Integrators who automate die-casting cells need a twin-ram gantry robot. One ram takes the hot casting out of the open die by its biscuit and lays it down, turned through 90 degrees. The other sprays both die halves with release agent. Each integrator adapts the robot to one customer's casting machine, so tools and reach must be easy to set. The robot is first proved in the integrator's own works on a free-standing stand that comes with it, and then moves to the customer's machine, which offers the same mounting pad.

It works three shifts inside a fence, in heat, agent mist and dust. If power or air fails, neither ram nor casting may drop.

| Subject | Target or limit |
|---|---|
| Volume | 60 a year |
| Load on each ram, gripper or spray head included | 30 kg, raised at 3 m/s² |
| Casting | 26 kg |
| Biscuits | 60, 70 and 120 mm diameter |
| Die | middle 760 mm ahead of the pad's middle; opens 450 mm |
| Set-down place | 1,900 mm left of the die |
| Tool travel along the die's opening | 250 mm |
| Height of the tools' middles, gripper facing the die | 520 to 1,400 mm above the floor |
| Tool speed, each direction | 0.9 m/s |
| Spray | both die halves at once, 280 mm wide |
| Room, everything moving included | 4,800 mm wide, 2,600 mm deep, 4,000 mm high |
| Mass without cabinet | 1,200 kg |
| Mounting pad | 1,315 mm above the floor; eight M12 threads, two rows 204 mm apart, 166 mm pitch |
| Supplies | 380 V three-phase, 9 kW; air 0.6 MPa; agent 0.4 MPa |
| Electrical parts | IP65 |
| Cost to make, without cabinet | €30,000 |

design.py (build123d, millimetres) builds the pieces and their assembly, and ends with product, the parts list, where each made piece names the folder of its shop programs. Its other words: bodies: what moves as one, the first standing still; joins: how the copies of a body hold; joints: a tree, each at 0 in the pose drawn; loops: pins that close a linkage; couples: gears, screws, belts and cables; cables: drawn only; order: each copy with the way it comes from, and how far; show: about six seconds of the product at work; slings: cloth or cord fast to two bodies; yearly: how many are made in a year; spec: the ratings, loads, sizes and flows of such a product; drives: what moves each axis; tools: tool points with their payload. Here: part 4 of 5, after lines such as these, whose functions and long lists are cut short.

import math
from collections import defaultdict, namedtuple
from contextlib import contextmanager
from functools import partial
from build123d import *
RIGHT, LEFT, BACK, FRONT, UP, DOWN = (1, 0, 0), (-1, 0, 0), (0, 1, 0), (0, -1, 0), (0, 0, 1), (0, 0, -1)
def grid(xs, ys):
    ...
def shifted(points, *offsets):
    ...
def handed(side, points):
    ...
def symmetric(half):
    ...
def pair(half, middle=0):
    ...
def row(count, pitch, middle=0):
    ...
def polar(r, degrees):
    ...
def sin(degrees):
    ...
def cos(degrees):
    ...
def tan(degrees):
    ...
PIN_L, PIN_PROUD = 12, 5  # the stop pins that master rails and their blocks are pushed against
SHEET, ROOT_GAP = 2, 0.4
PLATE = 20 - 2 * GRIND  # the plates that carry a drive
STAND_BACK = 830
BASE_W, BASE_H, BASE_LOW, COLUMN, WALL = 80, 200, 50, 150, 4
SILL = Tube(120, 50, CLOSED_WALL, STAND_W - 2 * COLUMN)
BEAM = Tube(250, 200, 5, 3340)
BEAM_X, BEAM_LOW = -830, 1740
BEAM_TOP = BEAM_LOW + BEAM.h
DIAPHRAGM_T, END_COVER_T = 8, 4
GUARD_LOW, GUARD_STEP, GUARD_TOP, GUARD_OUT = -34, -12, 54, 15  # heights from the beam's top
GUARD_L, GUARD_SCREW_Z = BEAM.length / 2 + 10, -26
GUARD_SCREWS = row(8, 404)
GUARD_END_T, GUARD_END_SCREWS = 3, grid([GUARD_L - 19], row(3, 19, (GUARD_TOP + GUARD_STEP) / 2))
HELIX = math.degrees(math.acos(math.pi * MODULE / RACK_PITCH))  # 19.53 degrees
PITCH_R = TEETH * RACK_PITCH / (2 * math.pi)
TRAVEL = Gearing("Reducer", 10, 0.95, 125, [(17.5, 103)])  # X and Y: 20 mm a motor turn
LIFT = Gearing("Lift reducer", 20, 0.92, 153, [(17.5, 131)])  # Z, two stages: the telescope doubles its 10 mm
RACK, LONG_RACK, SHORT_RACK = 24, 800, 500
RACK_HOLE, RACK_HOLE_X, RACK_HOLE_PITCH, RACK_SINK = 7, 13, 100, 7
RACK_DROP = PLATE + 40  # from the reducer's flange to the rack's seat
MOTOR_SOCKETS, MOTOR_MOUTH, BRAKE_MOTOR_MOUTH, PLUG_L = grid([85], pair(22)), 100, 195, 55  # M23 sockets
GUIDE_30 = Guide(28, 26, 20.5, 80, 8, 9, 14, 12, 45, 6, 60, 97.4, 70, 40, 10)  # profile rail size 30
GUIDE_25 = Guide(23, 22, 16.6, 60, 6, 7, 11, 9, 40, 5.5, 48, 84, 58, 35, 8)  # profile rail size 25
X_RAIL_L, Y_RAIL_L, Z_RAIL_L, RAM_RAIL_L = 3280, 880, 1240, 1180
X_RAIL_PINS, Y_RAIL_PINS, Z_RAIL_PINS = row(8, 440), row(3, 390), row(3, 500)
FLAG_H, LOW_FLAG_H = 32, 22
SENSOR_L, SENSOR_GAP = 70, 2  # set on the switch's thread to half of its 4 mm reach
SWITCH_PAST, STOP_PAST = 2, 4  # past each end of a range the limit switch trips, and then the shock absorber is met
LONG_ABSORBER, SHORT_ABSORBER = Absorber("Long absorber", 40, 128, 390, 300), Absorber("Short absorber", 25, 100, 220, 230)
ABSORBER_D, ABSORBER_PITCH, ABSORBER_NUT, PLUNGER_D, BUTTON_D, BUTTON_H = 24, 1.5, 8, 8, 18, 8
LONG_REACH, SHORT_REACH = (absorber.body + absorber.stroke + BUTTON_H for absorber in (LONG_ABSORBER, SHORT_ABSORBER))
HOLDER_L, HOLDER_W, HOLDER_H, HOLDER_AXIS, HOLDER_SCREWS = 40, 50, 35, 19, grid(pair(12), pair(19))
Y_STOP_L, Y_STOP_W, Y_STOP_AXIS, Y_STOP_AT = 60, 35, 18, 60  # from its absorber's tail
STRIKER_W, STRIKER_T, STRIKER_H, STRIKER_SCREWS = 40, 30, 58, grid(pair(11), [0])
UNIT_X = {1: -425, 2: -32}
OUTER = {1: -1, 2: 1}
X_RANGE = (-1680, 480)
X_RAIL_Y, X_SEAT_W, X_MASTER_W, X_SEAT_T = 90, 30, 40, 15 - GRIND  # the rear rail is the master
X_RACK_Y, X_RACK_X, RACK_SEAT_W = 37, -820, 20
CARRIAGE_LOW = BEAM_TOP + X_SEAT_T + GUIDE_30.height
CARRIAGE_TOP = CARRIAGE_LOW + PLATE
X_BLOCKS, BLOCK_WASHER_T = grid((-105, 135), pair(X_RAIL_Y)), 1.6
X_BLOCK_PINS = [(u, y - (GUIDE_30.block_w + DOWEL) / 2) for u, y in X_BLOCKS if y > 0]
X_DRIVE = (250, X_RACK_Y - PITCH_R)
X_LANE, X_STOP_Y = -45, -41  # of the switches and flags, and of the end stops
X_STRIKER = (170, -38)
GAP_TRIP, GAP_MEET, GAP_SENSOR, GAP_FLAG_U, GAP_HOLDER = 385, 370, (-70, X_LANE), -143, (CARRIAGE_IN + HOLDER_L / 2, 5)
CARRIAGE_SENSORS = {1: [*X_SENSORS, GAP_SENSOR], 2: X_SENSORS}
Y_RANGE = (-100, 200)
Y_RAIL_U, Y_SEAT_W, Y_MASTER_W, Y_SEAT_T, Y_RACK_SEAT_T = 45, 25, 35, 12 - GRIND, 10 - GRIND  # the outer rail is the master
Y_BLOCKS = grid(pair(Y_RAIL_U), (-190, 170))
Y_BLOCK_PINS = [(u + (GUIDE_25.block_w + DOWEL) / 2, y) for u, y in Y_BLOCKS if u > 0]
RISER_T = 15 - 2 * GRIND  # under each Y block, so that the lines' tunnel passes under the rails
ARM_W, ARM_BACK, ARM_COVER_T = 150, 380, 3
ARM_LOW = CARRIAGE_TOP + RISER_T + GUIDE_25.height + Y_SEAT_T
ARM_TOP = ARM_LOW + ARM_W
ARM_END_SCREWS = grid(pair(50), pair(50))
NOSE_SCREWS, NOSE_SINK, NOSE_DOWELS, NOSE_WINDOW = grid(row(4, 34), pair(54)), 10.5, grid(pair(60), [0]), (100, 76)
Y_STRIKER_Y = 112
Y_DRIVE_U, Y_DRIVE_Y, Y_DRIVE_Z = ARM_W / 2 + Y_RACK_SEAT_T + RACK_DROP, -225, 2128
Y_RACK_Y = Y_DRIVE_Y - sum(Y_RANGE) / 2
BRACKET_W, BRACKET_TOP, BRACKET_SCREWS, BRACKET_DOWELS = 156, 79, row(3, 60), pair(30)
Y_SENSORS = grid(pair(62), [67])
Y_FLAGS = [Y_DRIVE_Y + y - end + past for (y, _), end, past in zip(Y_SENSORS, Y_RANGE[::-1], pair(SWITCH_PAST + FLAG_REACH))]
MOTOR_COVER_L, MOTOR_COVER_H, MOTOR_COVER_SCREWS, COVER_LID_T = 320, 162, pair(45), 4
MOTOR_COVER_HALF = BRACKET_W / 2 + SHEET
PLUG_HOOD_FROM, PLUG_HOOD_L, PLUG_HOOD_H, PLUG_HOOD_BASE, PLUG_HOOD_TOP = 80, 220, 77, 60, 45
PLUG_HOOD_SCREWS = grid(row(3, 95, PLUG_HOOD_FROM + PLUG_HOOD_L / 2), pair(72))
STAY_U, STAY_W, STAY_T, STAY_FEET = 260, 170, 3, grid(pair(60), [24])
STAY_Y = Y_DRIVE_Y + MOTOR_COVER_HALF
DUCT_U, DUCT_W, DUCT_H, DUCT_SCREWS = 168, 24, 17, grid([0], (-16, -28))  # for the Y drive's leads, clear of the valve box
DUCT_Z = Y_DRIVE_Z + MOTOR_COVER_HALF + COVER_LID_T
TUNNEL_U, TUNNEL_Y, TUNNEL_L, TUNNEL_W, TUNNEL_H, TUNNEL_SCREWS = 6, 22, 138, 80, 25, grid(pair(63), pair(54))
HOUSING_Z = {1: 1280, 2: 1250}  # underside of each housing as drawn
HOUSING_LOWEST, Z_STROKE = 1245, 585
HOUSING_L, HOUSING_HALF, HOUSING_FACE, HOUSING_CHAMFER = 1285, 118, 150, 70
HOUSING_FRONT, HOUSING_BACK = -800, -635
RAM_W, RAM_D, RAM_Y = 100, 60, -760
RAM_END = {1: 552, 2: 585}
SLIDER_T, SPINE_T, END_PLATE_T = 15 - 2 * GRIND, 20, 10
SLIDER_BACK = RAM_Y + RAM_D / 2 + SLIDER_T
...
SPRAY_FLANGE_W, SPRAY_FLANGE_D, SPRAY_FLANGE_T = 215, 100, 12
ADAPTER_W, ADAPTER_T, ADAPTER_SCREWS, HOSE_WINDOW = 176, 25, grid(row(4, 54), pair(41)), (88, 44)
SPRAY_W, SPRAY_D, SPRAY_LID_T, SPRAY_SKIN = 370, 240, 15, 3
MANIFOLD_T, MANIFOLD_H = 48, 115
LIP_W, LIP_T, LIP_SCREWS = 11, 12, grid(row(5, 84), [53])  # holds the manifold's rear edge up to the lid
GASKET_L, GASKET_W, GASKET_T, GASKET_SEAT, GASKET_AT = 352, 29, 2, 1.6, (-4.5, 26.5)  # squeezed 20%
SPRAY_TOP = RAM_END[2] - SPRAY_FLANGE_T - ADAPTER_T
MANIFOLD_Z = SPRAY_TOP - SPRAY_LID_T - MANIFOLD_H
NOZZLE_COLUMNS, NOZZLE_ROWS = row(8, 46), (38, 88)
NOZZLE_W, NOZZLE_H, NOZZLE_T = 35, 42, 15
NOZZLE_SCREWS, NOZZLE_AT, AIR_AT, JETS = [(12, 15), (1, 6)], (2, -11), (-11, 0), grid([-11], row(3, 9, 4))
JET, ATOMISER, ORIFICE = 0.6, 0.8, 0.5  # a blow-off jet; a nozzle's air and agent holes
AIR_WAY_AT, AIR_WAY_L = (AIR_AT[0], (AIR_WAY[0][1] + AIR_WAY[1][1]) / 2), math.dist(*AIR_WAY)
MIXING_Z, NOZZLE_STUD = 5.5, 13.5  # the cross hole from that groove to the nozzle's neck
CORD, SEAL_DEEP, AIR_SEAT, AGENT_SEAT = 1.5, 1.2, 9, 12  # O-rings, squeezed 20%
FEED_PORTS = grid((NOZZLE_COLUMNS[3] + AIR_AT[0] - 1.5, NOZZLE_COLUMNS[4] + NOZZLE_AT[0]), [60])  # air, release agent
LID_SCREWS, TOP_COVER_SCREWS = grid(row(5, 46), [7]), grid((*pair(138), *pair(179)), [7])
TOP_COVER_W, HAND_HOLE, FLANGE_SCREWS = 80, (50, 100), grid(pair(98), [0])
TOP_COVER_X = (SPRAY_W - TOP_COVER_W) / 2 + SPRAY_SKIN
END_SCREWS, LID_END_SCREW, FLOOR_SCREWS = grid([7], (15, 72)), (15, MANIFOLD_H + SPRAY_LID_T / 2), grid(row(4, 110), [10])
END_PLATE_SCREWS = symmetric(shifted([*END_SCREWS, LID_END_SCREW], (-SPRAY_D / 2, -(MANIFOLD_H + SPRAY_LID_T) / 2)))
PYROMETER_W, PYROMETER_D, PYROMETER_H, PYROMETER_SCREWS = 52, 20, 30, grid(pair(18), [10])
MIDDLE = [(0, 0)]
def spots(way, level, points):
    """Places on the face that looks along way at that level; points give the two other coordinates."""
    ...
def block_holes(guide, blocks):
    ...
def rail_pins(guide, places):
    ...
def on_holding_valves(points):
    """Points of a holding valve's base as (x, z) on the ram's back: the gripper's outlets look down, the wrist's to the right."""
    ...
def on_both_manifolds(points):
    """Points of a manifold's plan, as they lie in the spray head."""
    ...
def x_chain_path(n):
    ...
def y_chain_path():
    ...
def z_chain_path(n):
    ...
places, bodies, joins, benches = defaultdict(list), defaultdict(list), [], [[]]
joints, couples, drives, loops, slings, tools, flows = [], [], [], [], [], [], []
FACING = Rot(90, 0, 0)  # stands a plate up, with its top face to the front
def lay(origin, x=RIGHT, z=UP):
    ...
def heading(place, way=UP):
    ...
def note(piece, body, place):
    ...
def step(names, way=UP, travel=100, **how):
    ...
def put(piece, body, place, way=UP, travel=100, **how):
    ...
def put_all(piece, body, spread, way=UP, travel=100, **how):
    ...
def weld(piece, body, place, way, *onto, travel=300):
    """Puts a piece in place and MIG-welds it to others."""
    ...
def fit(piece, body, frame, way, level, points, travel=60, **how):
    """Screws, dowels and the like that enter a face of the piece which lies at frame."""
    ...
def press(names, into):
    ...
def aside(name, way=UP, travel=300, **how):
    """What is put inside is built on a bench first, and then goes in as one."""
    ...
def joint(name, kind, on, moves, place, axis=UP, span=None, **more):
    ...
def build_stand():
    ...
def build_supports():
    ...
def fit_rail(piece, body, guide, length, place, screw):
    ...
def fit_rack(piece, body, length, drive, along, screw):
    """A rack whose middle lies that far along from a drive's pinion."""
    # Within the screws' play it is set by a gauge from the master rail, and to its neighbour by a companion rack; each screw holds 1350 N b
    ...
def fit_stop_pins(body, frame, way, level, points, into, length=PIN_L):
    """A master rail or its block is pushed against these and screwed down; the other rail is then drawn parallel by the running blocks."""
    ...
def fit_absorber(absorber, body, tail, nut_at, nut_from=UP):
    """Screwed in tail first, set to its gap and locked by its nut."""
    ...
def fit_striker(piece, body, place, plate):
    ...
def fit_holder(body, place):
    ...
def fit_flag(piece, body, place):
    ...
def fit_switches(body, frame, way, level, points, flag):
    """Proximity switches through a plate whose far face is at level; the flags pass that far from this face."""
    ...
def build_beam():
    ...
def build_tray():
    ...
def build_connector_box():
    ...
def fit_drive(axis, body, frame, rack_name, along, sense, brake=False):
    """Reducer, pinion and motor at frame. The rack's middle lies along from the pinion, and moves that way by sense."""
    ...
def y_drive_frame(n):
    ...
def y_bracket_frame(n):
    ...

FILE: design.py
def build_carriage(n):
    side, body, unit = OUTER[n], f"carriage {n}", Pos(UNIT_X[n], 0, 0)
    outward, inward = (side, 0, 0), (-side, 0, 0)
    under_bracket = unit * Pos(side * (Y_DRIVE_U - PLATE / 2), Y_DRIVE_Y, 0)
    put_all("X block", body, [unit * lay((u, y, BEAM_TOP + X_SEAT_T), outward) for u, y in handed(side, X_BLOCKS)], outward, 2300)
    with aside(body, path=[[0, 0, 10], [100 * side, 0, 0], [0, 0, 100]]):
        plate = put("Carriage plate", body, unit * lay((0, 0, CARRIAGE_LOW if side > 0 else CARRIAGE_TOP), outward, (0, 0, side)))
        fit_stop_pins(body, unit, DOWN, CARRIAGE_LOW, handed(side, X_BLOCK_PINS), plate)
        fit_stop_pins(body, unit, UP, CARRIAGE_TOP + RISER_T, handed(side, Y_BLOCK_PINS), plate, 30)
        press(fit("Dowel 5x30", body, under_bracket, UP, CARRIAGE_LOW + 1, grid([0], BRACKET_DOWELS)), plate)
        put("Y drive bracket", body, y_bracket_frame(n))
        fit("Cap screw M10x40", body, under_bracket, DOWN, CARRIAGE_LOW, grid([0], BRACKET_SCREWS))
        fit_striker("Short striker", body, unit * lay((side * X_STRIKER[0], X_STRIKER[1], CARRIAGE_LOW), BACK, DOWN), PLATE)
        fit_striker("Striker", body, unit * Pos(0, Y_STRIKER_Y, CARRIAGE_TOP), PLATE)
        (u, y), tail = GAP_HOLDER, SHORT_REACH - GAP_MEET / 2
        fit_holder(body, unit * lay((side * u, y, CARRIAGE_LOW), RIGHT, DOWN))
        fit_absorber(SHORT_ABSORBER, body, unit * lay((side * tail, y, CARRIAGE_LOW - HOLDER_AXIS), BACK, inward), tail - u - HOLDER_L / 2 - ABSORBER_NUT, DOWN)
        if n == 2:
            fit_flag("Gap flag", body, unit * lay((GAP_FLAG_U, X_LANE, CARRIAGE_LOW), inward, DOWN))
    for piece, level in (("Block washer", CARRIAGE_TOP), ("Cap screw M8x30", CARRIAGE_TOP + BLOCK_WASHER_T)):
        fit(piece, body, unit, UP, level, block_holes(GUIDE_30, handed(side, X_BLOCKS)))
    fit_switches(body, unit, UP, CARRIAGE_TOP, handed(side, CARRIAGE_SENSORS[n]), CARRIAGE_TOP - BEAM_TOP - LOW_FLAG_H)
    tunnel = unit * Pos(side * TUNNEL_U, TUNNEL_Y, CARRIAGE_TOP)
    put("Line tunnel", body, tunnel)
    fit("Button screw M4x10", body, tunnel, UP, SHEET, TUNNEL_SCREWS)
    for piece, u, y, t, feet in (("Cover stay", STAY_U, STAY_Y, STAY_T, STAY_FEET), ("Y chain rest", Y_CHAIN_U, Y_REST_Y, Y_BRACKET_T, Y_BRACKET_FEET),
                                 ("Chain post", CHAIN_POST_U, CHAIN_POST_Y, CHAIN_POST_T, CHAIN_POST_FEET)):
        place = unit * Pos(side * u, y, CARRIAGE_TOP)
        put(piece, body, place)
        fit("Cap screw M6x16", body, place, UP, t, feet)
    hub, duct = unit * Pos(side * CHAIN_POST_U, CHAIN_POST_Y, CARRIAGE_TOP + HUB_Z), unit * lay((side * DUCT_U, CHAIN_POST_Y, DUCT_Z))
    put("Sensor hub", body, hub, FRONT)
    fit("Cap screw M4x25", body, hub, FRONT, -20, grid([0], HUB_SCREWS))
    x = UNIT_X[n] + side * X_DRIVE[0]
    joint(f"x{n}", "slide", "frame", body, unit * Pos(0, 0, CARRIAGE_LOW), RIGHT, X_RANGE, after={f"x{3 - n}": X_RANGE[2 - n]})  # the other unit makes way
    fit_drive(f"x{n}", body, lay((x, X_DRIVE[1], CARRIAGE_TOP), BACK), f"Long rack-{3 + (x - X_RACK_X) // LONG_RACK}", x - X_RACK_X, 1)
    put("Lead duct", body, duct, FRONT)
    fit("Button screw M4x8", body, duct, FRONT, -SHEET, DUCT_SCREWS)


def build_head(n, nose_name):
    body, unit, side = f"arm {n}", Pos(UNIT_X[n], 0, 0), OUTER[n]
    head, nose = (unit * Pos(0, HEAD_BACK, z) * FACING for z in (Z_DRIVE_Z, ARM_LOW + ARM_W / 2))
    press(fit("Dowel 5x30", body, nose, UP, -15, NOSE_DOWELS), nose_name)
    with aside(f"head plate {n}", FRONT):
        plate = put("Head plate", body, head)
        fit_stop_pins(body, head, UP, PLATE, HEAD_PINS, plate)
        for way, at in Z_HOLDERS.items():
            fit_holder(body, head * lay((Z_STOP_X, at, PLATE), BACK))
            fit_absorber(SHORT_ABSORBER, body, head * lay((Z_STOP_X, Z_TAILS[way], PLATE + HOLDER_AXIS), RIGHT, (0, way, 0)), way * (at - Z_TAILS[way]) + HOLDER_L / 2)
        fit_switches(body, head, DOWN, 0, Z_SENSORS, RACK_DROP - FLAG_H)
        put("Cylinder wing", body, unit * lay((side * BALANCE_U, HEAD_BACK + WING_T * (side > 0), BALANCE_Z), (side, 0, 0), (0, -side, 0)), BACK)
        fit("Cap screw M8x30", body, unit, BACK, HEAD_BACK + WING_T, handed(side, WING_SCREWS))
    fit("Cap screw M10x25", body, nose, UP, PLATE - NOSE_SINK, NOSE_SCREWS)


def build_arm(n):
    side, body, carriage, unit = OUTER[n], f"arm {n}", f"carriage {n}", Pos(UNIT_X[n], 0, 0)
    outward, drive, middle = (side, 0, 0), y_drive_frame(n), ARM_LOW + ARM_W / 2
    tail = unit * lay((0, ARM_BACK, middle), LEFT, BACK)
    seats = [unit * lay((side * u, ARM_BACK - Y_RAIL_L / 2, ARM_LOW), (0, side, 0), DOWN) for u in (Y_RAIL_U, -Y_RAIL_U)]
    absorbers = [unit * lay((0, y - end, ARM_LOW - Y_STOP_AXIS), RIGHT, way)
                 for y, end, way in zip(pair(STRIKER_T / 2 + STOP_PAST + LONG_REACH, Y_STRIKER_Y), Y_RANGE[::-1], (BACK, FRONT))]
    along = side * (Y_DRIVE_Y - Y_RACK_Y)
    fit("Block riser", carriage, unit, UP, CARRIAGE_TOP, Y_BLOCKS)
    with aside(body):
        arm = put("Arm", body, unit * lay((0, ARM_FRONT, middle), BACK))
        nose = weld("Arm nose", body, unit * Pos(0, ARM_FRONT, middle) * FACING, FRONT, arm)
        weld("Arm diaphragm", body, tail * Pos(0, 0, -DIAPHRAGM_T), BACK, arm)
        for absorber in absorbers:
            weld("Y stop", body, unit * lay((0, (absorber * Pos(0, 0, Y_STOP_AT)).position.Y, ARM_LOW), BACK, DOWN), DOWN, arm)
        master = weld("Y master seat", body, seats[0], DOWN, arm)
        weld("Y rail seat", body, seats[1], DOWN, arm)
        weld("Y rack seat", body, drive * lay((PITCH_R + RACK_HOLE_X, along, -RACK_DROP - Y_RACK_SEAT_T), BACK), outward, arm)
        weld("Shelf", body, unit * Pos(0, BOX_FRONT, ARM_TOP), UP, arm)
        for absorber in absorbers:
            fit_absorber(LONG_ABSORBER, body, absorber, Y_STOP_AT + Y_STOP_L / 2)
        fit_stop_pins(body, seats[0], UP, Y_SEAT_T, rail_pins(GUIDE_25, Y_RAIL_PINS), master)
        for seat in seats:
            fit_rail("Y rail", body, GUIDE_25, Y_RAIL_L, seat * Pos(0, 0, Y_SEAT_T), "Cap screw M6x20")
        put_all("Guide block", carriage, [unit * lay((u, y, ARM_LOW - Y_SEAT_T), BACK, DOWN) for u, y in Y_BLOCKS], BACK, 650)
        rack_name = fit_rack("Short rack", body, SHORT_RACK, drive, along, "Cap screw M6x25")
        for y, way in zip(Y_FLAGS, (BACK, FRONT)):
            fit_flag("Switch flag", body, unit * lay((side * ARM_W / 2, y, Y_DRIVE_Z + Y_SENSORS[0][1]), way, outward))
        build_head(n, nose)
        put("Arm end cover", body, tail, BACK)
        fit("Cap screw M8x12", body, tail, UP, ARM_COVER_T, ARM_END_SCREWS)
    fit("Cap screw M6x40", carriage, unit, DOWN, CARRIAGE_LOW, block_holes(GUIDE_25, Y_BLOCKS))
    fit_switches(carriage, y_bracket_frame(n), UP, PLATE, Y_SENSORS, Y_DRIVE_U - ARM_W / 2 - FLAG_H)
    joint(f"y{n}", "slide", carriage, body, unit * Pos(0, 0, ARM_LOW), BACK, Y_RANGE)
    fit_drive(f"y{n}", carriage, drive, rack_name, along, -side)


def fit_idler(n, name, spine, at):
    body = f"housing {n}"
    place = spine * lay((BELT_X, at, SPINE_T / 2), DOWN, RIGHT)
    with aside(name, FRONT):
        idler = put("Idler", name, place)
        axle = put("Idler axle", body, place, RIGHT)
        for way in (UP, DOWN):
            seat = place * spots(way, way[2] * (IDLER_W / 2 - BEARING_W), MIDDLE)[0]
            rings = [note("Bearing outer ring", name, seat), note("Bearing inner ring", body, seat)]
            step(rings, heading(seat))
            press(rings[:1], idler)
            press(rings[1:], axle)
            fit("Circlip 15", body, place, way, way[2] * IDLER_W / 2, MIDDLE)
    joint(name, "hinge", body, name, place)
    return idler


def fit_belt_clamp(clamp, body, place):
    """place: on the belt's back, looking away from the spine."""
    plate = put(f"{clamp.piece} plate", body, place * Pos(0, 0, BELT_TOOTH - BELT_T), path=[[45, 0, 0], [60 * v for v in heading(place)]])
    put(f"{clamp.piece} block", body, place, heading(place))
    fit("Cap screw M5x25", body, place, UP, CLAMP_BLOCK_T - CLAMP_SINK, clamp.screws)
    return plate

def build_housing(n):
    side, arm, body, ram, unit = OUTER[n], f"arm {n}", f"housing {n}", f"ram {n}", Pos(UNIT_X[n], 0, 0)
    spine = unit * Pos(0, SPINE_BACK, HOUSING_Z[n]) * FACING
    foot = unit * Pos(0, RAM_Y, HOUSING_Z[n])
    head, drive = unit * Pos(0, HEAD_BACK, Z_DRIVE_Z) * FACING, unit * lay((Z_DRIVE_X, HEAD_BACK, Z_DRIVE_Z), RIGHT, BACK)
    head_clamp = unit * lay((BELT_X, SPINE_BACK + CLAMP_BLOCK_T, Z_DRIVE_Z + HEAD_CLAMP_AT), LEFT, BACK)
    ram_clamp = unit * lay((BELT_X, SLIDER_BACK + CLAMP_BLOCK_T, SLIDER_Z[n] + SLIDER_CLAMP_AT), RIGHT, FRONT)
    along = Z_DRIVE_Z - HOUSING_Z[n] - Z_RACK_AT
    fit_drive(f"z{n}", arm, drive, f"Long rack-{len(places['Long rack']) + 1}", along, -1, brake=True)
    with aside(body, (0, -cos(HELIX), sin(HELIX)), 100):  # offered up along the rack's teeth, with its blocks and clamps on
        spine_name = put("Spine", body, spine)
        idlers = [fit_idler(n, f"{which} idler {n}", spine, at) for which, at in zip(("lower", "upper"), IDLERS_AT)]
        for way, level in ((FRONT, END_PLATE_T), (BACK, HOUSING_L - END_PLATE_T)):
            fit("Cap screw M6x60", body, spine * Pos(BELT_X, 0, 0), way, level, grid(AXLE_SCREWS, [SPINE_T / 2]), travel=70)  # with thread locker
        belt = put("Belt", body, spine * Pos(BELT_X, 0, SPINE_T / 2), in_place="threaded")
        fit_stop_pins(body, spine, UP, SPINE_T, SPINE_PINS, spine_name, SPINE_T + 2 * PIN_PROUD)
        for u in (Z_RAIL_U, -Z_RAIL_U):
            fit_rail("Z rail", body, GUIDE_25, Z_RAIL_L, spine * lay((u, Z_RAIL_AT, 0), BACK, DOWN), "Cap screw M6x25")
            fit_rail("Ram rail", body, GUIDE_25, RAM_RAIL_L, spine * lay((u, Z_RAIL_AT, SPINE_T), BACK), "Cap screw M6x25")
        fit_rack("Long rack", body, LONG_RACK, drive, along, "Cap screw M6x30")
        for (way, at), stop in zip(Z_FLAGS.items(), Z_STRIKERS):
            fit_flag("Switch flag", body, spine * lay((*at, 0), (0, -way, 0), DOWN))
            fit_striker("Short striker", body, spine * lay((*stop, 0), RIGHT, DOWN), SPINE_T)
        put_all("Guide block", ram, [unit * lay((u, SPINE_BACK - SPINE_T, SLIDER_Z[n] + z), UP, FRONT) for u, z in SLIDER_BLOCKS], DOWN, 650)
        put_all("Guide block", arm, [head * lay((u, z, RACK_DROP), BACK if z > 0 else FRONT, DOWN) for u, z in HEAD_BLOCKS], UP, 700)
        moving, fixed = fit_belt_clamp(RAM_CLAMP, ram, ram_clamp), fit_belt_clamp(HEAD_CLAMP, arm, head_clamp)
    for way in Z_ENDS:
        fit("Cap screw M6x25", arm, head, DOWN, 0, block_holes(GUIDE_25, [(u, z) for u, z in HEAD_BLOCKS if way * z > 0]), path=[[0, 60, 0], [0, 0, 300 * way]])
    fit("Cap screw M8x35", arm, head_clamp, UP, CLAMP_BLOCK_T + PLATE, HEAD_CLAMP.mounts)
    with aside(f"housing foot {n}", DOWN):
        put("Left housing foot" if side < 0 else "Right housing foot", body, foot)
        put("Ram wiper", body, foot * Pos(0, 0, END_PLATE_T))
        fit("Button screw M4x12", body, foot, UP, END_PLATE_T + WIPER_T, WIPER_SCREWS)
    end_screws = grid(SPINE_END_SCREWS, [SPINE_T / 2])
    fit("Cap screw M8x25", body, spine, FRONT, 0, end_screws)
    put("Housing cap", body, foot * Pos(0, 0, HOUSING_L - END_PLATE_T))
    fit("Cap screw M8x25", body, spine, BACK, HOUSING_L, end_screws)
    down = HOUSING_LOWEST - HOUSING_Z[n]
    joint(f"z{n}", "slide", f"arm {n}", body, unit * Pos(0, SPINE_BACK, Z_DRIVE_Z), UP, (down, down + Z_STROKE))
    joint(ram, "slide", body, ram, unit * Pos(0, SLIDER_BACK, SLIDER_Z[n]), UP, (down, down + Z_STROKE))
    couples.append({"follows": f"lower idler {n}", "drive": f"z{n}", "ratio": -math.degrees(1 / BELT_R), "between": [idlers[0], fixed], "belt": belt})
    couples.append({"follows": f"upper idler {n}", "drive": f"lower idler {n}", "between": idlers[::-1], "belt": belt})
    couples.append({"follows": ram, "drive": f"upper idler {n}", "ratio": -math.radians(BELT_R), "between": [moving, idlers[1]], "belt": belt})


def build_ram(n):
    body, unit = f"ram {n}", Pos(UNIT_X[n], 0, 0)
    slider = unit * Pos(0, SLIDER_BACK, SLIDER_Z[n]) * FACING
    end = unit * Pos(0, RAM_Y, RAM_END[n])
    with aside(body, FRONT):
        ram = put("Gripper ram" if n == 1 else "Spray ram", body, end * lay((0, 0, 0), UP, BACK))
        plate = weld("Slider", body, slider, BACK, ram)
        if n == 1:
            weld("Lug backing", body, unit * Pos(0, RAM_Y - RAM_D / 2 + WALL + BACKING_T, LUG_Z) * FACING, DOWN, ram, travel=520)
            fork = weld("Fork plate", body, end * Pos(0, 0, -FORK_T), DOWN, ram)
            for u in (FORK_GAP / 2, -FORK_GAP / 2 - CHEEK_T):
                weld("Fork cheek", body, unit * lay((u, WRIST_Y, WRIST_Z), BACK, RIGHT), DOWN, fork)
            fit("Button screw M4x8", body, unit, FRONT, RAM_Y - RAM_D / 2, RAM_CLIP_SCREWS)
            fit("Ram grommet", body, unit, LEFT, -RAM_W / 2, [(RAM_Y, LEAD_HOLE_Z)])
            for use, across in (("gripper", LEFT), ("wrist", DOWN)):
                valve = unit * lay((0, RAM_Y + RAM_D / 2, HOLDING_Z[use]), across, BACK)
                put("Holding valve", body, valve, BACK)
                fit("Cap screw M4x30", body, valve, UP, HOLDING_T, HOLDING_SCREWS)
        else:
            flange = weld("Spray flange", body, end * Pos(0, 0, -SPRAY_FLANGE_T), DOWN, ram)
            for way in (LEFT, RIGHT):
                weld("Ram flare", body, end * lay((way[0] * RAM_W / 2, 0, 0), UP, (0, way[0], 0)), way, ram, flange)
        fit_stop_pins(body, slider, DOWN, 0, SLIDER_PINS, plate)
    fit("Cap screw M6x20", body, slider, UP, SLIDER_T, block_holes(GUIDE_25, SLIDER_BLOCKS))
    fit("Cap screw M8x30", body, slider, UP, SLIDER_T, shifted(RAM_CLAMP.mounts, (BELT_X, SLIDER_CLAMP_AT)))


def chain_frames(n):
    """Where the paths of a unit's X, Y and Z chains lie."""
    side, unit = OUTER[n], Pos(UNIT_X[n], 0, 0)
    return (lay((TRAY_X + side * X_CHAIN_FIXED, TRAY_Y, X_CHAIN_LOW), (side, 0, 0), (0, -side, 0)),
            unit * lay((side * Y_CHAIN_U, Y_CHAIN_FIXED, Y_CHAIN_LOW), BACK, RIGHT),
            unit * lay((0, HEAD_BACK + Z_CHAIN[n].h / 2, Z_DRIVE_Z + Z_CHAIN_HEAD), UP, RIGHT))


def fit_chain(piece, chain, path, frame, first_seat, fixed, moving, carrier=None):
    """An energy chain is fast to two bodies, and rolls between them as they move. carrier: a third body that its loop travels with."""
    slings.append([put(piece, carrier or moving, frame, in_place="threaded"), fixed, moving])
    floor, end = chain.h / 2 - CHAIN_WALL, path @ 1
    fit("Button screw M5x10", fixed, frame, (0, -first_seat, 0), first_seat * floor, grid([CHAIN_END / 2], CHAIN_SCREWS), travel=50)
    fit("Button screw M5x10", moving, frame, BACK, end.Y - floor, grid([end.X + CHAIN_END / 2], CHAIN_SCREWS), travel=50)


def close_housing(n):
    body, foot = f"housing {n}", Pos(UNIT_X[n], RAM_Y, HOUSING_Z[n])
    if n == 1:
        put("Gripper housing cover", body, foot, FRONT, 200)
    else:
        with aside("spray housing cover", FRONT, 200):
            put("Spray housing cover", body, foot)
            strip = foot * lay((0, HOUSING_FRONT - RAM_Y + SHEET, END_PLATE_T / 2), RIGHT, BACK)
            put("Mouth strip", body, strip, BACK)
            fit("Button screw M4x8", body, strip, DOWN, -SHEET, grid(COVER_FRONT_SCREWS["strip"], [0]))
    for way in (LEFT, RIGHT):
        fit("Button screw M4x10", body, foot, way, way[0] * HOUSING_HALF, grid([SPINE_BACK - SPINE_T / 2 - RAM_Y], COVER_SIDE_SCREWS))
    front = grid(COVER_FRONT_SCREWS["foot"], [END_PLATE_T / 2]) + grid(COVER_FRONT_SCREWS["cap"], [HOUSING_L - END_PLATE_T / 2])
    fit("Button screw M4x10", body, foot, FRONT, HOUSING_FRONT - RAM_Y, front)


def build_balance(n):
    body, housing, size = f"arm {n}", f"housing {n}", "Large" if n == 1 else "Small"
    axis = Pos(UNIT_X[n] + OUTER[n] * BALANCE_U, BALANCE_Y, 0)
    base, lug = axis * Pos(0, 0, BALANCE_Z), axis * Pos(0, 0, HOUSING_Z[n])
    collar = base * Pos(0, 0, COLLAR_AT)
    with aside(f"balance {n}", FRONT):
        barrel = note(f"{size} balance cylinder", body, base)
        step([barrel, note(f"{size} balance rod", housing, lug)])
        put("Cylinder foot", body, base, DOWN, 800)
        fit("Cap screw M8x16", body, base, DOWN, -BALANCE_FOOT_T, BALANCE_SCREWS)
        fit("Air fitting", body, base, BACK, BALANCE_D[n] / 2 - 2, [(0, BALANCE_PORT_Z)])
        joins.append([put(f"{size} cylinder collar", body, collar, UP, 600), barrel, "clamp"])
        fit("Cap screw M6x35", body, collar, LEFT, 20 - COLLAR_W / 2, COLLAR_PINCH)
        put("Rod nut", housing, lug * Pos(0, 0, END_PLATE_T + 3), DOWN)
        put("Rod washer", housing, lug * Pos(0, 0, END_PLATE_T), DOWN)
    fit("Cap screw M8x25", body, collar, BACK, BALANCE_OFF + WING_T, COLLAR_SCREWS)
    fit("Cap screw M5x20", body, base, BACK, BALANCE_OFF + WING_T, BALANCE_FOOT_SCREWS)
    put("Rod coupling", housing, lug, DOWN)


def fit_pin(piece, clip, body, place, span):
    put(piece, body, place * Rot(0, 90, 0), LEFT, 130)
    for way in (LEFT, RIGHT):
        fit(clip, body, place, way, way[0] * (span + END_PLAY) / 2, MIDDLE)


def build_wrist():
    unit = Pos(UNIT_X[1], 0, 0)
    pivot = unit * Pos(0, WRIST_Y, WRIST_Z)
    eye, clevis = pivot * Pos(0, -WRIST_LEVER, WRIST_LEVER), unit * Pos(0, WRIST_Y - WRIST_LEVER, TILT_PIN_Z)
    face = pivot * Pos(0, -GRIPPER_AHEAD, -GRIPPER_DROP) * FACING
    lug = unit * Pos(0, RAM_Y - RAM_D / 2, LUG_Z) * FACING
    with aside("wrist", DOWN, 110):
        hub = put("Wrist hub", "wrist", pivot * Rot(0, 90, 0))
        levers = [weld("Wrist lever", "wrist", pivot * lay((u, 0, 0), BACK, RIGHT), way, hub) for u, way in ((CLEVIS_GAP / 2, RIGHT), (-CLEVIS_GAP / 2 - LEVER_T, LEFT))]
        plate = weld("Gripper plate", "wrist", face * Pos(0, 0, -GRIPPER_PLATE_T), FRONT, *levers)
        for way in (LEFT, RIGHT):
            press(fit("Wrist bush", "wrist", pivot, way, way[0] * HUB_L / 2, MIDDLE), hub)
        press(fit("Dowel 5x20", "wrist", face, UP, -GRIPPER_PLATE_T, GRIPPER_DOWELS), plate)
    fit_pin("Wrist pin", "Circlip 20", "ram 1", pivot, FORK_GAP + 2 * CHEEK_T)
    put("Cylinder lug", "ram 1", lug, FRONT)
    fit("Cap screw M6x20", "ram 1", lug, UP, LUG_T - 6, LUG_SCREWS)
    with aside("wrist cylinder", FRONT):
        cylinder = [note("Wrist cylinder", "wrist cylinder", clevis), note("Wrist rod", "wrist rod", eye)]
        step(cylinder + [note("Wrist switch", "wrist cylinder", clevis * Rot(0, 0, TILT_SWITCH_ANGLE) * Pos(0, 0, z)) for z in TILT_SWITCHES])
        put("Knuckle nut", "wrist rod", eye * Pos(0, 0, KNUCKLE_L), DOWN)
        put("Rod knuckle", "wrist rod", eye, DOWN)
        put_all("Elbow fitting", "wrist cylinder", [clevis * lay((TILT_D / 2 - 2, 0, z), (0, -cos(ELBOW_RISE), sin(ELBOW_RISE)), RIGHT) for z in TILT_PORTS], RIGHT)
    for body, place in (("wrist", eye), ("ram 1", clevis)):
        fit_pin("Rod pin", "Circlip 16", body, place, CLEVIS_GAP + 2 * LEVER_T)
    gripper = [note("Gripper", "wrist", face), note("Gripper piston", "gripper piston", face)]
    jaws = {f"jaw {k}": face * Rot(0, 0, angle) for k, angle in enumerate(JAW_ANGLES, 1)}
    with aside("gripper", FRONT):
        step([*gripper, note("Gripper cap", "wrist", face), *[note("Gripper jaw", jaw, place) for jaw, place in jaws.items()]])
        fit("Straight fitting", "wrist", face, DOWN, 0, GRIPPER_PORTS)
    fit("Cap screw M8x70", "wrist", face, UP, GRIPPER_L - 10, GRIPPER_SCREWS, travel=90)
    joint("wrist", "hinge", "ram 1", "wrist", pivot, RIGHT, (0, 90))
    joint("wrist cylinder", "hinge", "ram 1", "wrist cylinder", clevis, RIGHT)
    joint("wrist rod", "slide", "wrist cylinder", "wrist rod", eye, DOWN, (0, 2 * WRIST_LEVER))
    loops.append({"between": ["wrist rod", "wrist"], "at": list(eye.position), "axis": RIGHT})
    joint("grip", "slide", "wrist", "gripper piston", face, UP, (0, JAW_STROKE))
    for jaw, place in jaws.items():
        press(fit("Dowel 5x12", jaw, place, UP, GRIPPER_L - 5, JAW_DOWEL), bodies[jaw][0])
        put("Finger", jaw, place * Pos(0, 0, GRIPPER_L + 1), FRONT)
        fit("Cap screw M6x25", jaw, place, UP, GRIPPER_L + 1 + FINGER_SEAT, JAW_SCREWS, travel=80)
        joint(jaw, "slide", "wrist", jaw, place * Pos(JAW_IN, 0, GRIPPER_L), RIGHT, (0, JAW_STROKE))
        loops.append({"between": ["gripper piston", jaw], "type": "slot", "at": list((place * Pos(32, -4, 42)).position),
                      "axis": heading(place, BACK), "along": heading(place, (cos(45), 0, -sin(45)))})
    pull = math.pi * (TILT_BORE**2 - TILT_ROD**2) / 4 * WRIST_LEVER / 1000  # N m for each MPa on the rod's side, which lifts
    drives.append({"joint": "wrist", "by": cylinder, "rated": round(0.45 * pull), "peak": round(0.6 * pull), "speed": 100})
    drives.append({"joint": "grip", "by": gripper, "rated": 3200, "peak": 4280, "speed": 60})  # closing, at 0.45 and 0.6 MPa
    tools.append({"on": gripper[0], "at": list((face * Pos(0, 0, GRIPPER_L + FINGER_H)).position), "payload_kg": 26})  # 30.4 kg with the gripper, over the ram's 30 kg


def build_spray_head():
    body, head = "ram 2", Pos(UNIT_X[2], RAM_Y, 0)
    manifolds = [head * Rot(0, 0, turn) * Pos(0, -SPRAY_D / 2, MANIFOLD_Z) for turn in (0, 180)]
    with aside("spray head", FRONT):
        lid = put("Spray lid", body, head * Pos(0, 0, SPRAY_TOP - SPRAY_LID_T))
        for k, manifold in enumerate(manifolds, 1):
            face = manifold * FACING
            nozzles = grid(NOZZLE_COLUMNS, NOZZLE_ROWS)
            with aside(f"manifold {k}", DOWN):  # the second one, for the other half of the die
                put("Manifold", body, manifold)
                put("Manifold gasket", body, manifold * Pos(*GASKET_AT, MANIFOLD_H - (GASKET_SEAT + GASKET_T) / 2))
                for fitting, port in zip(("Air fitting", "Straight fitting"), FEED_PORTS):
                    fit(fitting, body, manifold, BACK, MANIFOLD_T, [port])
                for seal, at in (("Air seal", AIR_WAY_AT), ("Agent seal", NOZZLE_AT)):
                    fit(seal, body, face, UP, SEAL_DEEP / 2, shifted([at], *nozzles))
                for j, at in enumerate(nozzles, 1):
                    with aside(f"nozzle block {k}.{j}", heading(face), 60):
                        put("Nozzle block", body, face * Pos(at))
                        fit("Set screw", body, face * Pos(at), RIGHT, NOZZLE_W / 2, [(NOZZLE_AT[1], MIXING_Z)], travel=20)  # with thread sealant
                fit("Nozzle", body, face, UP, NOZZLE_T, shifted([NOZZLE_AT], *nozzles))
                fit("Cap screw M4x25", body, face, UP, NOZZLE_T, shifted(NOZZLE_SCREWS, *nozzles))
        inlets = [manifolds[0] * spot for spot in spots(BACK, MANIFOLD_T + 15, FEED_PORTS)]
        outlets = [manifolds[0] * FACING * Pos(nozzles[0]) * Pos(*at, NOZZLE_T - deep) for at, deep in ((JETS[0], 1.5), (NOZZLE_AT, 8))]
        for (medium, bar), inlet, outlet in zip((("air", 6), ("water", 4)), inlets, outlets):  # the agent is 1% of wax in water
            flows.append({"of": medium, "bar": bar, "in": list(inlet.position), "out": list(outlet.position), "bore": 0.8 * ORIFICE})
        fit("Cap screw M5x25", body, head, UP, SPRAY_TOP, on_both_manifolds(LID_SCREWS))
        fit("Cap screw M5x20", body, head, DOWN, MANIFOLD_Z + MANIFOLD_H - LIP_T, on_both_manifolds(LIP_SCREWS))
        for way in (LEFT, RIGHT):
            end = head * lay((way[0] * SPRAY_W / 2, 0, (MANIFOLD_Z + SPRAY_TOP) / 2), (0, way[0], 0), way)
            put("Spray end plate", body, end, way)
            fit("Button screw M4x10", body, end, UP, SPRAY_SKIN, END_PLATE_SCREWS)
            put("Spray top cover", body, head * lay((way[0] * TOP_COVER_X, 0, SPRAY_TOP), way))
        fit("Cap screw M5x30", body, head, UP, SPRAY_TOP + SPRAY_SKIN, on_both_manifolds(TOP_COVER_SCREWS))
        put("Spray floor", body, head * Pos(0, 0, MANIFOLD_Z - SPRAY_SKIN), DOWN)
        fit("Button screw M4x10", body, head, DOWN, MANIFOLD_Z - SPRAY_SKIN, on_both_manifolds(FLOOR_SCREWS))
        fit("Floor grommet", body, head, DOWN, MANIFOLD_Z - SPRAY_SKIN, MIDDLE)
        holder = manifolds[0] * Pos(0, 0, -SPRAY_SKIN)
        put("Pyrometer holder", body, holder, DOWN)
        fit("Cap screw M4x40", body, holder, DOWN, -PYROMETER_H, PYROMETER_SCREWS)
        fit("Pyrometer", body, holder, BACK, 1, [(0, -PYROMETER_H / 2)])
        put("Spray adapter", body, head * Pos(0, 0, SPRAY_TOP))
    fit("Cap screw M6x50", body, head, UP, RAM_END[2], ADAPTER_SCREWS)
    fit("Cap screw M6x12", body, head, UP, RAM_END[2], FLANGE_SCREWS)
    tools.append({"on": lid, "at": [UNIT_X[2], RAM_Y, MANIFOLD_Z + MANIFOLD_H / 2], "payload_kg": 12})  # 30 kg with the head


def build_valve_box(n):
    side, body = OUTER[n], f"arm {n}"
    box = Pos(UNIT_X[n], BOX_FRONT, BOX_Z)
    with aside(f"valve box {n}", UP, 320):
        shell = put("Left valve box" if side < 0 else "Right valve box", body, box)
        weld("Drive hood", body, box, FRONT, shell)
        for way in (LEFT, RIGHT):
            press(fit("Clinch nut", body, box, way, way[0] * (SHEET - BOX_HALF), BOX_BACK_SCREWS + BOX_LID_SCREWS, travel=20), shell)
        press(fit("Clinch nut", body, box, BACK, SHEET, handed(side, BOX_TIES), travel=20), shell)
        fit("Button screw M4x10", body, box, FRONT, 0, handed(side, BOX_TIES))
        put("Front edging", body, box * Pos(0, 0, FRONT_WINDOW_Z) * FACING, FRONT, 30)
        for piece, (u, z), screws in (("Air valves" if n == 1 else "Spray valves", (0, FRONT_WINDOW_Z), ISLAND_SCREWS),
                                      ("Distributor", DISTRIBUTOR_AT, DISTRIBUTOR_SCREWS), ("Regulator", REGULATOR_AT, grid([0], REGULATOR_SCREWS))):
            put(piece, body, box * Pos(side * u, SHEET, z), BACK)
            fit("Button screw M4x10", body, box * Pos(side * u, 0, z), FRONT, 0, screws)
    fit("Button screw M5x8", body, box, UP, SHEET, BOX_FEET, travel=20)
    put("Valve box back", body, box, UP, 320)
    put("Back edging", body, box * lay((side * Y_CHAIN_U, BOX_D + 2 * SHEET, BOX_SPLIT), RIGHT, BACK), UP, 120)
    put("Valve box lid", body, box, UP, 120)
    fit("Lid grommet", body, box, BACK, BOX_D + 2 * SHEET, symmetric([REGULATOR_AT]), travel=30)
    for way in (LEFT, RIGHT):
        fit("Button screw M4x6", body, box, way, way[0] * (BOX_HALF + SHEET), BOX_BACK_SCREWS + BOX_LID_SCREWS)
    anchor = Pos(UNIT_X[n] + side * Y_CHAIN_U, Y_ANCHOR_Y, BOX_Z) * Rot(0, 0, 180)
    put("Y chain anchor", body, anchor)
    fit("Cap screw M5x12", body, anchor, UP, Y_BRACKET_T, Y_BRACKET_FEET)
    tank = Pos(UNIT_X[n], RECEIVER_Y, ARM_TOP)
    put("Receiver", body, tank)
    for way in (LEFT, RIGHT):
        fit("Button screw M5x8", body, tank, way, way[0] * (ARM_W / 2 + SADDLE_T), RECEIVER_FEET, travel=30)


def cover_y_motor(n):
    side, body = OUTER[n], f"carriage {n}"
    cover = lay((UNIT_X[n] + side * Y_DRIVE_U, Y_DRIVE_Y, Y_DRIVE_Z), (side, 0, 0))
    top = cover * Pos(0, 0, MOTOR_COVER_HALF + COVER_LID_T)
    with aside(f"motor cover {n}", (side, 0, 0), 360):
        trough = put("Motor cover", body, cover)
        weld("Motor cover lid", body, top * Pos(0, 0, -COVER_LID_T), UP, trough)
    for way in (FRONT, BACK):
        fit("Button screw M4x10", body, cover, way, way[1] * MOTOR_COVER_HALF, grid([-PLATE / 2], MOTOR_COVER_SCREWS))
    with aside(f"plug hood {n}"):
        hood = put("Plug hood", body, top)
        weld("Plug hood end", body, top * lay((PLUG_HOOD_FROM + PLUG_HOOD_L, 0, 0), BACK, RIGHT), (side, 0, 0), hood)
    fit("Button screw M4x8", body, top, UP, SHEET, PLUG_HOOD_SCREWS)


def fit_guards():
    for turn in (0, 180):
        face = Pos(BEAM_X, 0, BEAM_TOP) * Rot(0, 0, turn) * Pos(0, -BEAM.w / 2, 0)
        for piece in ("Left rail guard", "Right rail guard"):
            put(piece, "frame", face, heading(face, FRONT))
        fit("Button screw M5x10", "frame", face, FRONT, -SHEET, grid(GUARD_SCREWS, [GUARD_SCREW_Z]))


def close_guards():
    for turn in (0, 180):
        top = Pos(BEAM_X, 0, BEAM_TOP) * Rot(0, 0, turn)
        put("Guard end", "frame", top, heading(top, RIGHT))
        for way in (FRONT, BACK):
            fit("Button screw M4x6", "frame", top, way, way[1] * (BEAM.w / 2 + GUARD_OUT + SHEET), GUARD_END_SCREWS)


def build_robot():
    build_stand()
    build_supports()
    build_beam()
    fit_guards()
    build_tray()
    build_connector_box()
    for n in UNIT_X:
        x_frame, y_frame, z_frame = chain_frames(n)
        build_carriage(n)
        build_arm(n)
        cover_y_motor(n)
        build_housing(n)
        build_ram(n)
        fit_chain(f"Z{n} chain", Z_CHAIN[n], z_chain_path(n), z_frame, 1, f"arm {n}", f"ram {n}", f"housing {n}")
        close_housing(n)
        build_balance(n)
        (build_wrist if n == 1 else build_spray_head)()
        build_valve_box(n)
        fit_chain("Y chain", Y_CHAIN, y_chain_path(), y_frame, -1, f"carriage {n}", f"arm {n}")
        fit_chain(f"X{n} chain", X_CHAIN, x_chain_path(n), x_frame, -1, "frame", f"carriage {n}")
    close_guards()


build_robot()


# ================================================================ cables and hoses
cables = []
POWER, ENCODER, SIGNAL, SWITCH = (8, "orange plastic"), (7, "green plastic"), (7, "grey plastic"), (4, "black plastic")
AIR, MAIN_AIR, SPRAY_AIR, AGENT = (8, "blue plastic"), (12, "blue plastic"), (16, "blue plastic"), (8, "white plastic")
CONDUIT, EARTH = (34, "black plastic"), (3.6, "green-yellow plastic")
LEADS = (POWER, ENCODER, POWER, ENCODER, SIGNAL, SIGNAL, POWER, ENCODER)  # to the Y drive, Z drive, distributor, sensor hub and X drive
HOSES = {1: (MAIN_AIR,), 2: (SPRAY_AIR, SPRAY_AIR, AGENT)}
TO_RAM = {1: (AIR, AIR, AIR, AIR, SWITCH, SWITCH, SWITCH), 2: (MAIN_AIR, AGENT, AGENT, MAIN_AIR, SWITCH)}
LANE, BEND = 1.25, 3.1  # a line's room and its bend radius, in diameters
# Leads and hoses lie in two tiers within a chain's clear room; a tier counts toward the inside of the loop
X_TIERS, Y_TIERS = {"lead": 9, "hose": -9.5}, {"lead": -8.5, "hose": 5}
X_HOSE_LANES, Y_HOSE_LANES, Y_LEAD_LANES = {1: (33,), 2: (23, -13, -33)}, (-13.5, 4, 17.5), (9.5, 0, -9.5)
WINDOW_Z, TUNNEL_END = BOX_Z + FRONT_WINDOW_Z, TUNNEL_U - TUNNEL_L / 2


def side_by_side(kinds):
    """The middles of lines that lie abreast."""
    widths = [LANE * d for d, _ in kinds]
    return [sum(widths[:k]) + (w - sum(widths)) / 2 for k, w in enumerate(widths)]


def lead(kind, route):
    """Lays a line through (body, point) corners, which are rounded, and (body, point, direction) stations."""
    through = []
    for k, (body, at, *way) in enumerate(route):
        legs = [b[1] - a[1] for a, b in zip(route[max(k - 1, 0):k + 1], route[max(k, 1):k + 2])]
        if way or len(legs) == 1:
            through.append((body, at, (way or legs)[0].normalized()))
        else:
            back = kind[0] * max(BEND * tan(legs[0].get_angle(legs[1]) / 2), 1)
            through += [(body, at + leg.normalized() * back * sense, leg.normalized()) for sense, leg in zip((-1, 1), legs)]
    cables.append({"d": kind[0], "finish": kind[1], "through": [[body, [round(v, 1) for v in at], [round(v, 3) for v in way]] for body, at, way in through]})


def corners(n, body, *points):
    """Corners given as (u, y, z) in a unit."""
    return [(body, Vector(UNIT_X[n] + OUTER[n] * u, y, z)) for u, y, z in points]


def under_tray(*points):
    return [("frame", Vector(TRAY_X, TRAY_Y, TRAY_LOW) + at) for at in points]


def in_chain(frame, path, aside, tier, fixed, moving, carrier=None):
    """Stations on one lane of a chain."""
    marks = [(edge, t) for edge in path.edges().sort_by(path) for t in ((0, 0.25, 0.5, 0.75) if (edge % 0).dot(edge % 1) < 0 else (0,))]
    loop = [(carrier or fixed, edge @ t, edge % t) for edge, t in marks[1:] if t or (edge @ 0 - path @ 1).length > 2 * CHAIN_END]
    stations = [(fixed, path @ 0, path % 0), *loop, (moving, path @ 1, path % 1)]
    return [(body, (frame * Pos(at + Vector(-way.Y, way.X) * tier)).position + Vector(aside), Vector(heading(frame, way))) for body, at, way in stations]


def from_socket(n, k, u):
    """Lead k, from its socket through the X chain and on to u; returns the route and its lane."""
    lane, tier, side = side_by_side(LEADS)[k], X_TIERS["lead"], OUTER[n]
    x, y, z, level = INLET_X + INLET_L / 2, INLET_SOCKETS[n - 1], ENTRY_Z + ENTRY_HOLES[k], ENTRY_Z - 15 * side
    pin = INLET_X - 0.9 * ENTRY_HOLES[k]
    route = under_tray((pin, y, 12 - INLET_H), (pin, y, z), (x + 40, y, z), (-80, lane, level), (10 * side, lane, level), (10 * side, lane, X_CHAIN_LOW - TRAY_LOW + tier))
    route += in_chain(chain_frames(n)[0], x_chain_path(n), (0, lane, 0), tier, "frame", f"carriage {n}")
    return route + corners(n, f"carriage {n}", (u, TRAY_Y + lane, X_CHAIN_HIGH - tier)), TRAY_Y + lane


def through_y_chain(n, kind, lane, tier, level):
    """From the tunnel's inner end at that level, forward and up into the Y chain."""
    turn = corners(n, f"carriage {n}", *[(Y_CHAIN_U + lane, Y_CHAIN_FIXED - BEND * kind[0] - 1, z) for z in (level, Y_CHAIN_LOW + tier)])
    return turn + in_chain(chain_frames(n)[1], y_chain_path(), (OUTER[n] * lane, 0, 0), tier, f"carriage {n}", f"arm {n}")


def tunnel_lanes(n):
    """Three leads lie at the front, and the hoses behind them."""
    lanes = [TUNNEL_Y + y for y in side_by_side(LEADS[2:5] + HOSES[n][::-1])]
    return lanes[:3], lanes[3:][::-1]


def down_ram(n, k, z):
    """Line k, from under the hood through the Z chain and down the ram to z."""
    u = side_by_side(TO_RAM[n])[k]
    lane = in_chain(chain_frames(n)[2], z_chain_path(n), (OUTER[n] * u, 0, 0), 0, f"arm {n}", f"ram {n}", f"housing {n}")
    return corners(n, f"arm {n}", (u, -525, WINDOW_Z), (u, lane[0][1].Y, WINDOW_Z)) + lane + corners(n, f"ram {n}", (u, lane[-1][1].Y, z))


def from_island(n, k):
    return corners(n, f"arm {n}", (ISLAND_PORTS[k], BOX_FRONT + 20, WINDOW_Z), (ISLAND_PORTS[k], BOX_FRONT - 25, WINDOW_Z))


def from_distributor(n, socket, out):
    """The first two points of a lead that leaves a socket by that much."""
    u, z = shifted([DISTRIBUTOR_SOCKETS[socket]], DISTRIBUTOR_AT)[0]
    y = BOX_FRONT + SHEET + DISTRIBUTOR_T + SENSOR_PLUG_L
    return corners(n, f"arm {n}", (u, y, BOX_Z + z), (u, y + out, BOX_Z + z))


def sensor_input(n, k):
    """From the distributor out through the front window: three inputs for the ram, and two for the Z limits."""
    start, u = from_distributor(n, (2, 4, 6, 5, 7)[k], 18 + 6 * k), row(5, 6, 70)[k]
    return start + corners(n, f"arm {n}", (u, start[1][1].Y, WINDOW_Z), (u, BOX_FRONT - 20, WINDOW_Z))

def wire_carriage(n):
    carriage, plug = partial(corners, n, f"carriage {n}"), TRAVEL.length + MOTOR_MOUTH - PLUG_L
    sockets, mouth = [CARRIAGE_TOP + HUB_Z + z for z in HUB_SOCKETS], CHAIN_POST_Y - 32
    for k, ((reach, aside), (along, up), u) in enumerate(zip(MOTOR_SOCKETS, Y_SENSORS[::-1], pair(-5, DUCT_U))):
        y, z, floor = Y_DRIVE_Y - aside, Y_DRIVE_Z + reach, DUCT_Z + SHEET + 4
        bend, high = 148 - 10 * k, X_CHAIN_HIGH - X_TIERS["lead"]
        lead(LEADS[k], from_socket(n, k, bend)[0]
             + carriage((bend, 160, high), (u, 120, high), (u, 120, floor), (u, y, floor), (280, y, z), (Y_DRIVE_U + plug, y, z)))
        y, z, top = Y_DRIVE_Y + along, Y_DRIVE_Z + up, sockets[4 + k]
        lead(SWITCH, carriage((ARM_W / 2 + FLAG_H + SENSOR_GAP + SENSOR_L, y, z), (200, y, z), (200, -195 - 60 * k, floor + 10), (u, -195 - 45 * k, floor + 10),
                              (u, -10, floor + 10), (u, 50, top), (CHAIN_POST_U, 90, top), (CHAIN_POST_U, mouth, top)))
        route, lane = from_socket(n, 6 + k, 145)
        u, y, z = X_DRIVE[0] + aside, X_DRIVE[1] + reach, 2140 - 12 * k
        lead(LEADS[6 + k], route + carriage((145, lane, z), (145, 130, z), (u, y, z), (u, y, CARRIAGE_TOP + plug)))
    route, lane = from_socket(n, 5, 143)
    lead(SIGNAL, route + carriage(*[(u, y, sockets[0]) for u, y in ((143, lane), (143, 108), (CHAIN_POST_U, 108), (CHAIN_POST_U, mouth))]))
    for k, (u, y) in enumerate(CARRIAGE_SENSORS[n]):
        z, rise, low = 2066 - 7 * k, 90 - 7 * k, CARRIAGE_TOP + 5
        tunnel = [(-82, -10, z + 8), (-82, -10, low), (100, -10, low), (164, -10, z)] if k == 2 else [(164, y + 10, z)]
        lead(SWITCH, carriage((u, y, BEAM_TOP + LOW_FLAG_H + SENSOR_GAP + SENSOR_L), (u, y, tunnel[0][2]), *tunnel, (164, rise, z), (CHAIN_POST_U, rise, z),
                              (CHAIN_POST_U, rise, sockets[1 + k]), (CHAIN_POST_U, mouth, sockets[1 + k])))


def wire_arm(n):
    side, carriage, arm = OUTER[n], partial(corners, n, f"carriage {n}"), partial(corners, n, f"arm {n}")
    low, high, top = CARRIAGE_TOP + 19, CARRIAGE_TOP + 33, Y_CHAIN_HIGH - Y_TIERS["lead"]
    plug = HEAD_BACK + LIFT.length + BRAKE_MOTOR_MOUTH + PLUG_L
    for k, (y, lane) in enumerate(zip(tunnel_lanes(n)[0], Y_LEAD_LANES)):
        u = Y_CHAIN_U + lane
        route = from_socket(n, 2 + k, 133)[0] + carriage((133, y, low), (TUNNEL_END + 4, y, low), (u, y, high))
        route += through_y_chain(n, LEADS[2 + k], lane, Y_TIERS["lead"], high)
        if k < 2:
            y, across, z = -282 - 10 * k, side * Z_DRIVE_X + MOTOR_SOCKETS[k][1], Z_DRIVE_Z + MOTOR_SOCKETS[k][0]
            lead(LEADS[2 + k], route + arm((u, y, top), (across, y, z + 62), (across, plug + 32, z + 62), (across, plug + 32, z), (across, plug, z)))
        else:
            lead(SIGNAL, route + arm((u, -346, top), (-90, -346, 2487)) + from_distributor(n, 1, 30)[::-1])
    socket = (BOX_FRONT + SHEET + ISLAND_SOCKET[0], WINDOW_Z + ISLAND_SOCKET[1])
    lead(SWITCH, from_distributor(n, 3, 24) + arm((ISLAND_HALF + 30, *socket), (ISLAND_HALF + 10, *socket)))
    (x, lower), (_, upper) = shifted(Z_SENSORS, (0, Z_DRIVE_Z))
    u, tail = side * x, SPINE_BACK + FLAG_H + SENSOR_GAP + SENSOR_L
    lead(SWITCH, sensor_input(n, 3) + arm((76, -470, upper), (-85, -470, upper), (-85, -525, lower), (u, -525, lower), (u, tail, lower)))
    lead(SWITCH, sensor_input(n, 4) + arm((82, -490, upper), (u, -530, upper), (u, tail, upper)))


def pipe_unit(n):
    side, carriage, arm = OUTER[n], partial(corners, n, f"carriage {n}"), partial(corners, n, f"arm {n}")
    unions = UNIONS["Air"][1] if n == 1 else UNIONS["Spray air"][1] + UNIONS["Agent"][1]
    tier, low, wall = X_TIERS["hose"], CARRIAGE_TOP + 16.5, BOX_FRONT + SHEET
    for kind, union, lane, y, aside, (port, up) in zip(HOSES[n], unions, X_HOSE_LANES[n], tunnel_lanes(n)[1], Y_HOSE_LANES, ISLAND_SUPPLIES):
        u = Y_CHAIN_U + aside
        route = under_tray((UNION_X - 12, *union), (38 * side, *union), (38 * side, lane, X_CHAIN_LOW - TRAY_LOW + tier))
        route += in_chain(chain_frames(n)[0], x_chain_path(n), (0, lane, 0), tier, "frame", f"carriage {n}")
        route += carriage((119, TRAY_Y + lane, X_CHAIN_HIGH - tier), (119, y, low), (u, y, low)) + through_y_chain(n, kind, aside, Y_TIERS["hose"], low + 3)
        lead(kind, route + arm((u, wall + port, WINDOW_Z + up), (12 - ISLAND_HALF, wall + port, WINDOW_Z + up)))
    u, y, z, branch = REGULATOR_AT[0], wall + ISLAND_BRANCH[0], BOX_Z + REGULATOR_AT[1], WINDOW_Z + ISLAND_BRANCH[1]
    tank, (outlet, inlet), port = RECEIVER_Y - RECEIVER_L / 2, (ARM_TOP + up for _, up in RECEIVER_PORTS), BALANCE_Z + BALANCE_PORT_Z
    lead(AIR, arm((ISLAND_HALF - 12, y, branch), (u, y, branch), (u, y, z + 12)))
    lead(AIR, arm((u, y + 6, z), (u, -190, z), (0, -175, inlet), (0, tank, inlet)))
    lead(MAIN_AIR, arm((0, tank, outlet), (0, -175, outlet), (-95, -175, outlet), (-95, -175, 2190), (-95, -490, 2190), (-95, -490, port), (BALANCE_U, -520, port),
                       (BALANCE_U, BALANCE_Y + BALANCE_D[n] / 2 + 5, port)))


def pipe_wrist():
    """All lines leave the ram at its lower end; those of the wrist cylinder rise again ahead of the housing's front."""
    ram, wrist, cylinder = (partial(corners, 1, body) for body in ("ram 1", "wrist", "wrist cylinder"))
    back, half, face, axis = RAM_Y + RAM_D / 2, HOLDING_W / 2, WRIST_Y - GRIPPER_AHEAD, WRIST_Z - GRIPPER_DROP
    outlets, barrel = back + HOLDING_T / 2, WRIST_Y - WRIST_LEVER
    for k, ((x, z), y) in enumerate(zip(on_holding_valves(HOLDING_INLETS), (-768, -781, -767, -777))):
        lane = side_by_side(TO_RAM[1])[k]
        lead(AIR, from_island(1, k) + down_ram(1, k, 900) + ram((lane, y, z + 70), (-x, y, z), (-x, back + 10, z)))
    for port, (u, drop) in zip(HOLDING_OUTLETS, GRIPPER_PORTS):
        start, bend = ram((port, outlets, HOLDING_Z["gripper"] - half + 16), (port, outlets, RAM_END[1] - FORK_T))
        mouth, end = wrist((u, face + 50, axis + drop), (u, face + 4, axis + drop))
        lead(AIR, [start, (*bend, Vector(DOWN)), (*mouth, Vector(FRONT)), end])
    for port, at, ahead, out in zip(HOLDING_OUTLETS, TILT_PORTS, (80, 62), (12, 0)):
        u, low = 2 - TILT_D / 2 - ELBOW_AXIS, HOLDING_Z["wrist"] + port
        elbow = [(u, barrel - far * cos(ELBOW_RISE), TILT_PIN_Z + at + far * sin(ELBOW_RISE)) for far in (ahead + 10, 8)]
        lead(AIR, ram((16 - half, outlets, low), (u, outlets, low), (u, RAM_Y - 10, low)) + cylinder((u, barrel - ahead, low - 25), *elbow))
    *inside, bend = ram((22, -748, 630), (22, -748, 585), (0, -748, 550), (0, -748, 520))
    mouth, end = wrist((0, face + 30, axis + GRIPPER_LEAD), (0, face, axis + GRIPPER_LEAD))
    lead(SWITCH, sensor_input(1, 0) + down_ram(1, 4, 680) + inside + [(*bend, Vector(DOWN)), (*mouth, Vector(FRONT)), end])
    x, y = polar(TILT_D / 2 + 4, TILT_SWITCH_ANGLE)
    for k, (at, hole) in enumerate(zip(TILT_SWITCHES, pair(-2.3, RAM_Y))):
        end, out = TILT_PIN_Z + at - 14, 86 - 12 * k
        lead(SWITCH, sensor_input(1, 1 + k) + down_ram(1, 5 + k, 740) + ram((27, hole, 690), (27, hole, LEAD_HOLE_Z), (out, hole, LEAD_HOLE_Z))
             + cylinder((out, barrel + y, LEAD_HOLE_Z), (-x, barrel + y, end - 20), (-x, barrel + y, end)))


def pipe_spray_head():
    ram, z = partial(corners, 2, "ram 2"), MANIFOLD_Z + FEED_PORTS[0][1]
    for k, (u, way) in enumerate(sorted((way * x, way) for way in (1, -1) for x, _ in FEED_PORTS)):
        lead(TO_RAM[2][k], from_island(2, k) + down_ram(2, k, 750) + ram((u, RAM_Y, 620), (u, RAM_Y, z), (u, RAM_Y - way * (SPRAY_D / 2 - MANIFOLD_T - 4), z)))
    z = MANIFOLD_Z - SPRAY_SKIN - PYROMETER_H / 2
    lead(SWITCH, sensor_input(2, 0) + down_ram(2, 4, 820) + ram((25, -738, 760), (0, -738, 640), (0, RAM_Y, 560), (0, RAM_Y, z), (0, RAM_Y - SPRAY_D / 2 + 35, z)))


def lay_conduit(n):
    """All of a unit's leads run to the cabinet in one conduit; its spare length is coiled over the stand's sill."""
    d, x, y = CONDUIT[0], TRAY_X + INLET_X, TRAY_Y + INLET_SOCKETS[n - 1]

    def coil(angle):
        at = Vector(polar(COIL_R - (d + 2) * (2 - n), angle)) + (0, COIL_Y)
        drape = cos(min(90, max(0, abs(at.Y) - SILL.w / 2 - d) / 2.5)) ** 2
        return at + (0, 0, d / 2 + (BASE_LOW + SILL.h + 2) * drape + (d + 1) * (COIL_END - angle) / 360)

    turns = [("frame", coil(a), coil(a + 1) - coil(a - 1)) for a in range(180, COIL_END + 1, 30)]
    plug = lay((coil(COIL_END).X + 48 * OUTER[n], STAND_BACK - 100, 21), UP, FRONT)
    put("Inlet plug", "frame", plug)
    drop = [("frame", Vector(p)) for p in ((x, y, TRAY_LOW - INLET_H - 102), (x, y, 700), (-395, y + 130, 450 - 60 * n))]
    lead(CONDUIT, drop + turns + [("frame", (plug * Pos(0, 0, 102)).position, Vector(BACK))])


def bond_frame():
    """From each socket's earth contact to the connector box, and from the box to the beam."""
    *inside, box, beam = ([(lug * Pos(LUG_WIRE) * Pos(far, 0, 0)).position for far in (7, 35)] for lug in places["Earth lug"])
    for lug, y in zip(inside, INLET_SOCKETS):
        lead(EARTH, [("frame", at) for at in lug] + under_tray(*[(INLET_X - 52, y, up - INLET_H) for up in (30, 12)]))
    lead(EARTH, [("frame", at) for at in box + beam[::-1]])


bond_frame()
pipe_wrist()
pipe_spray_head()
for number in UNIT_X:
    wire_carriage(number)
    wire_arm(number)
    pipe_unit(number)
    lay_conduit(number)
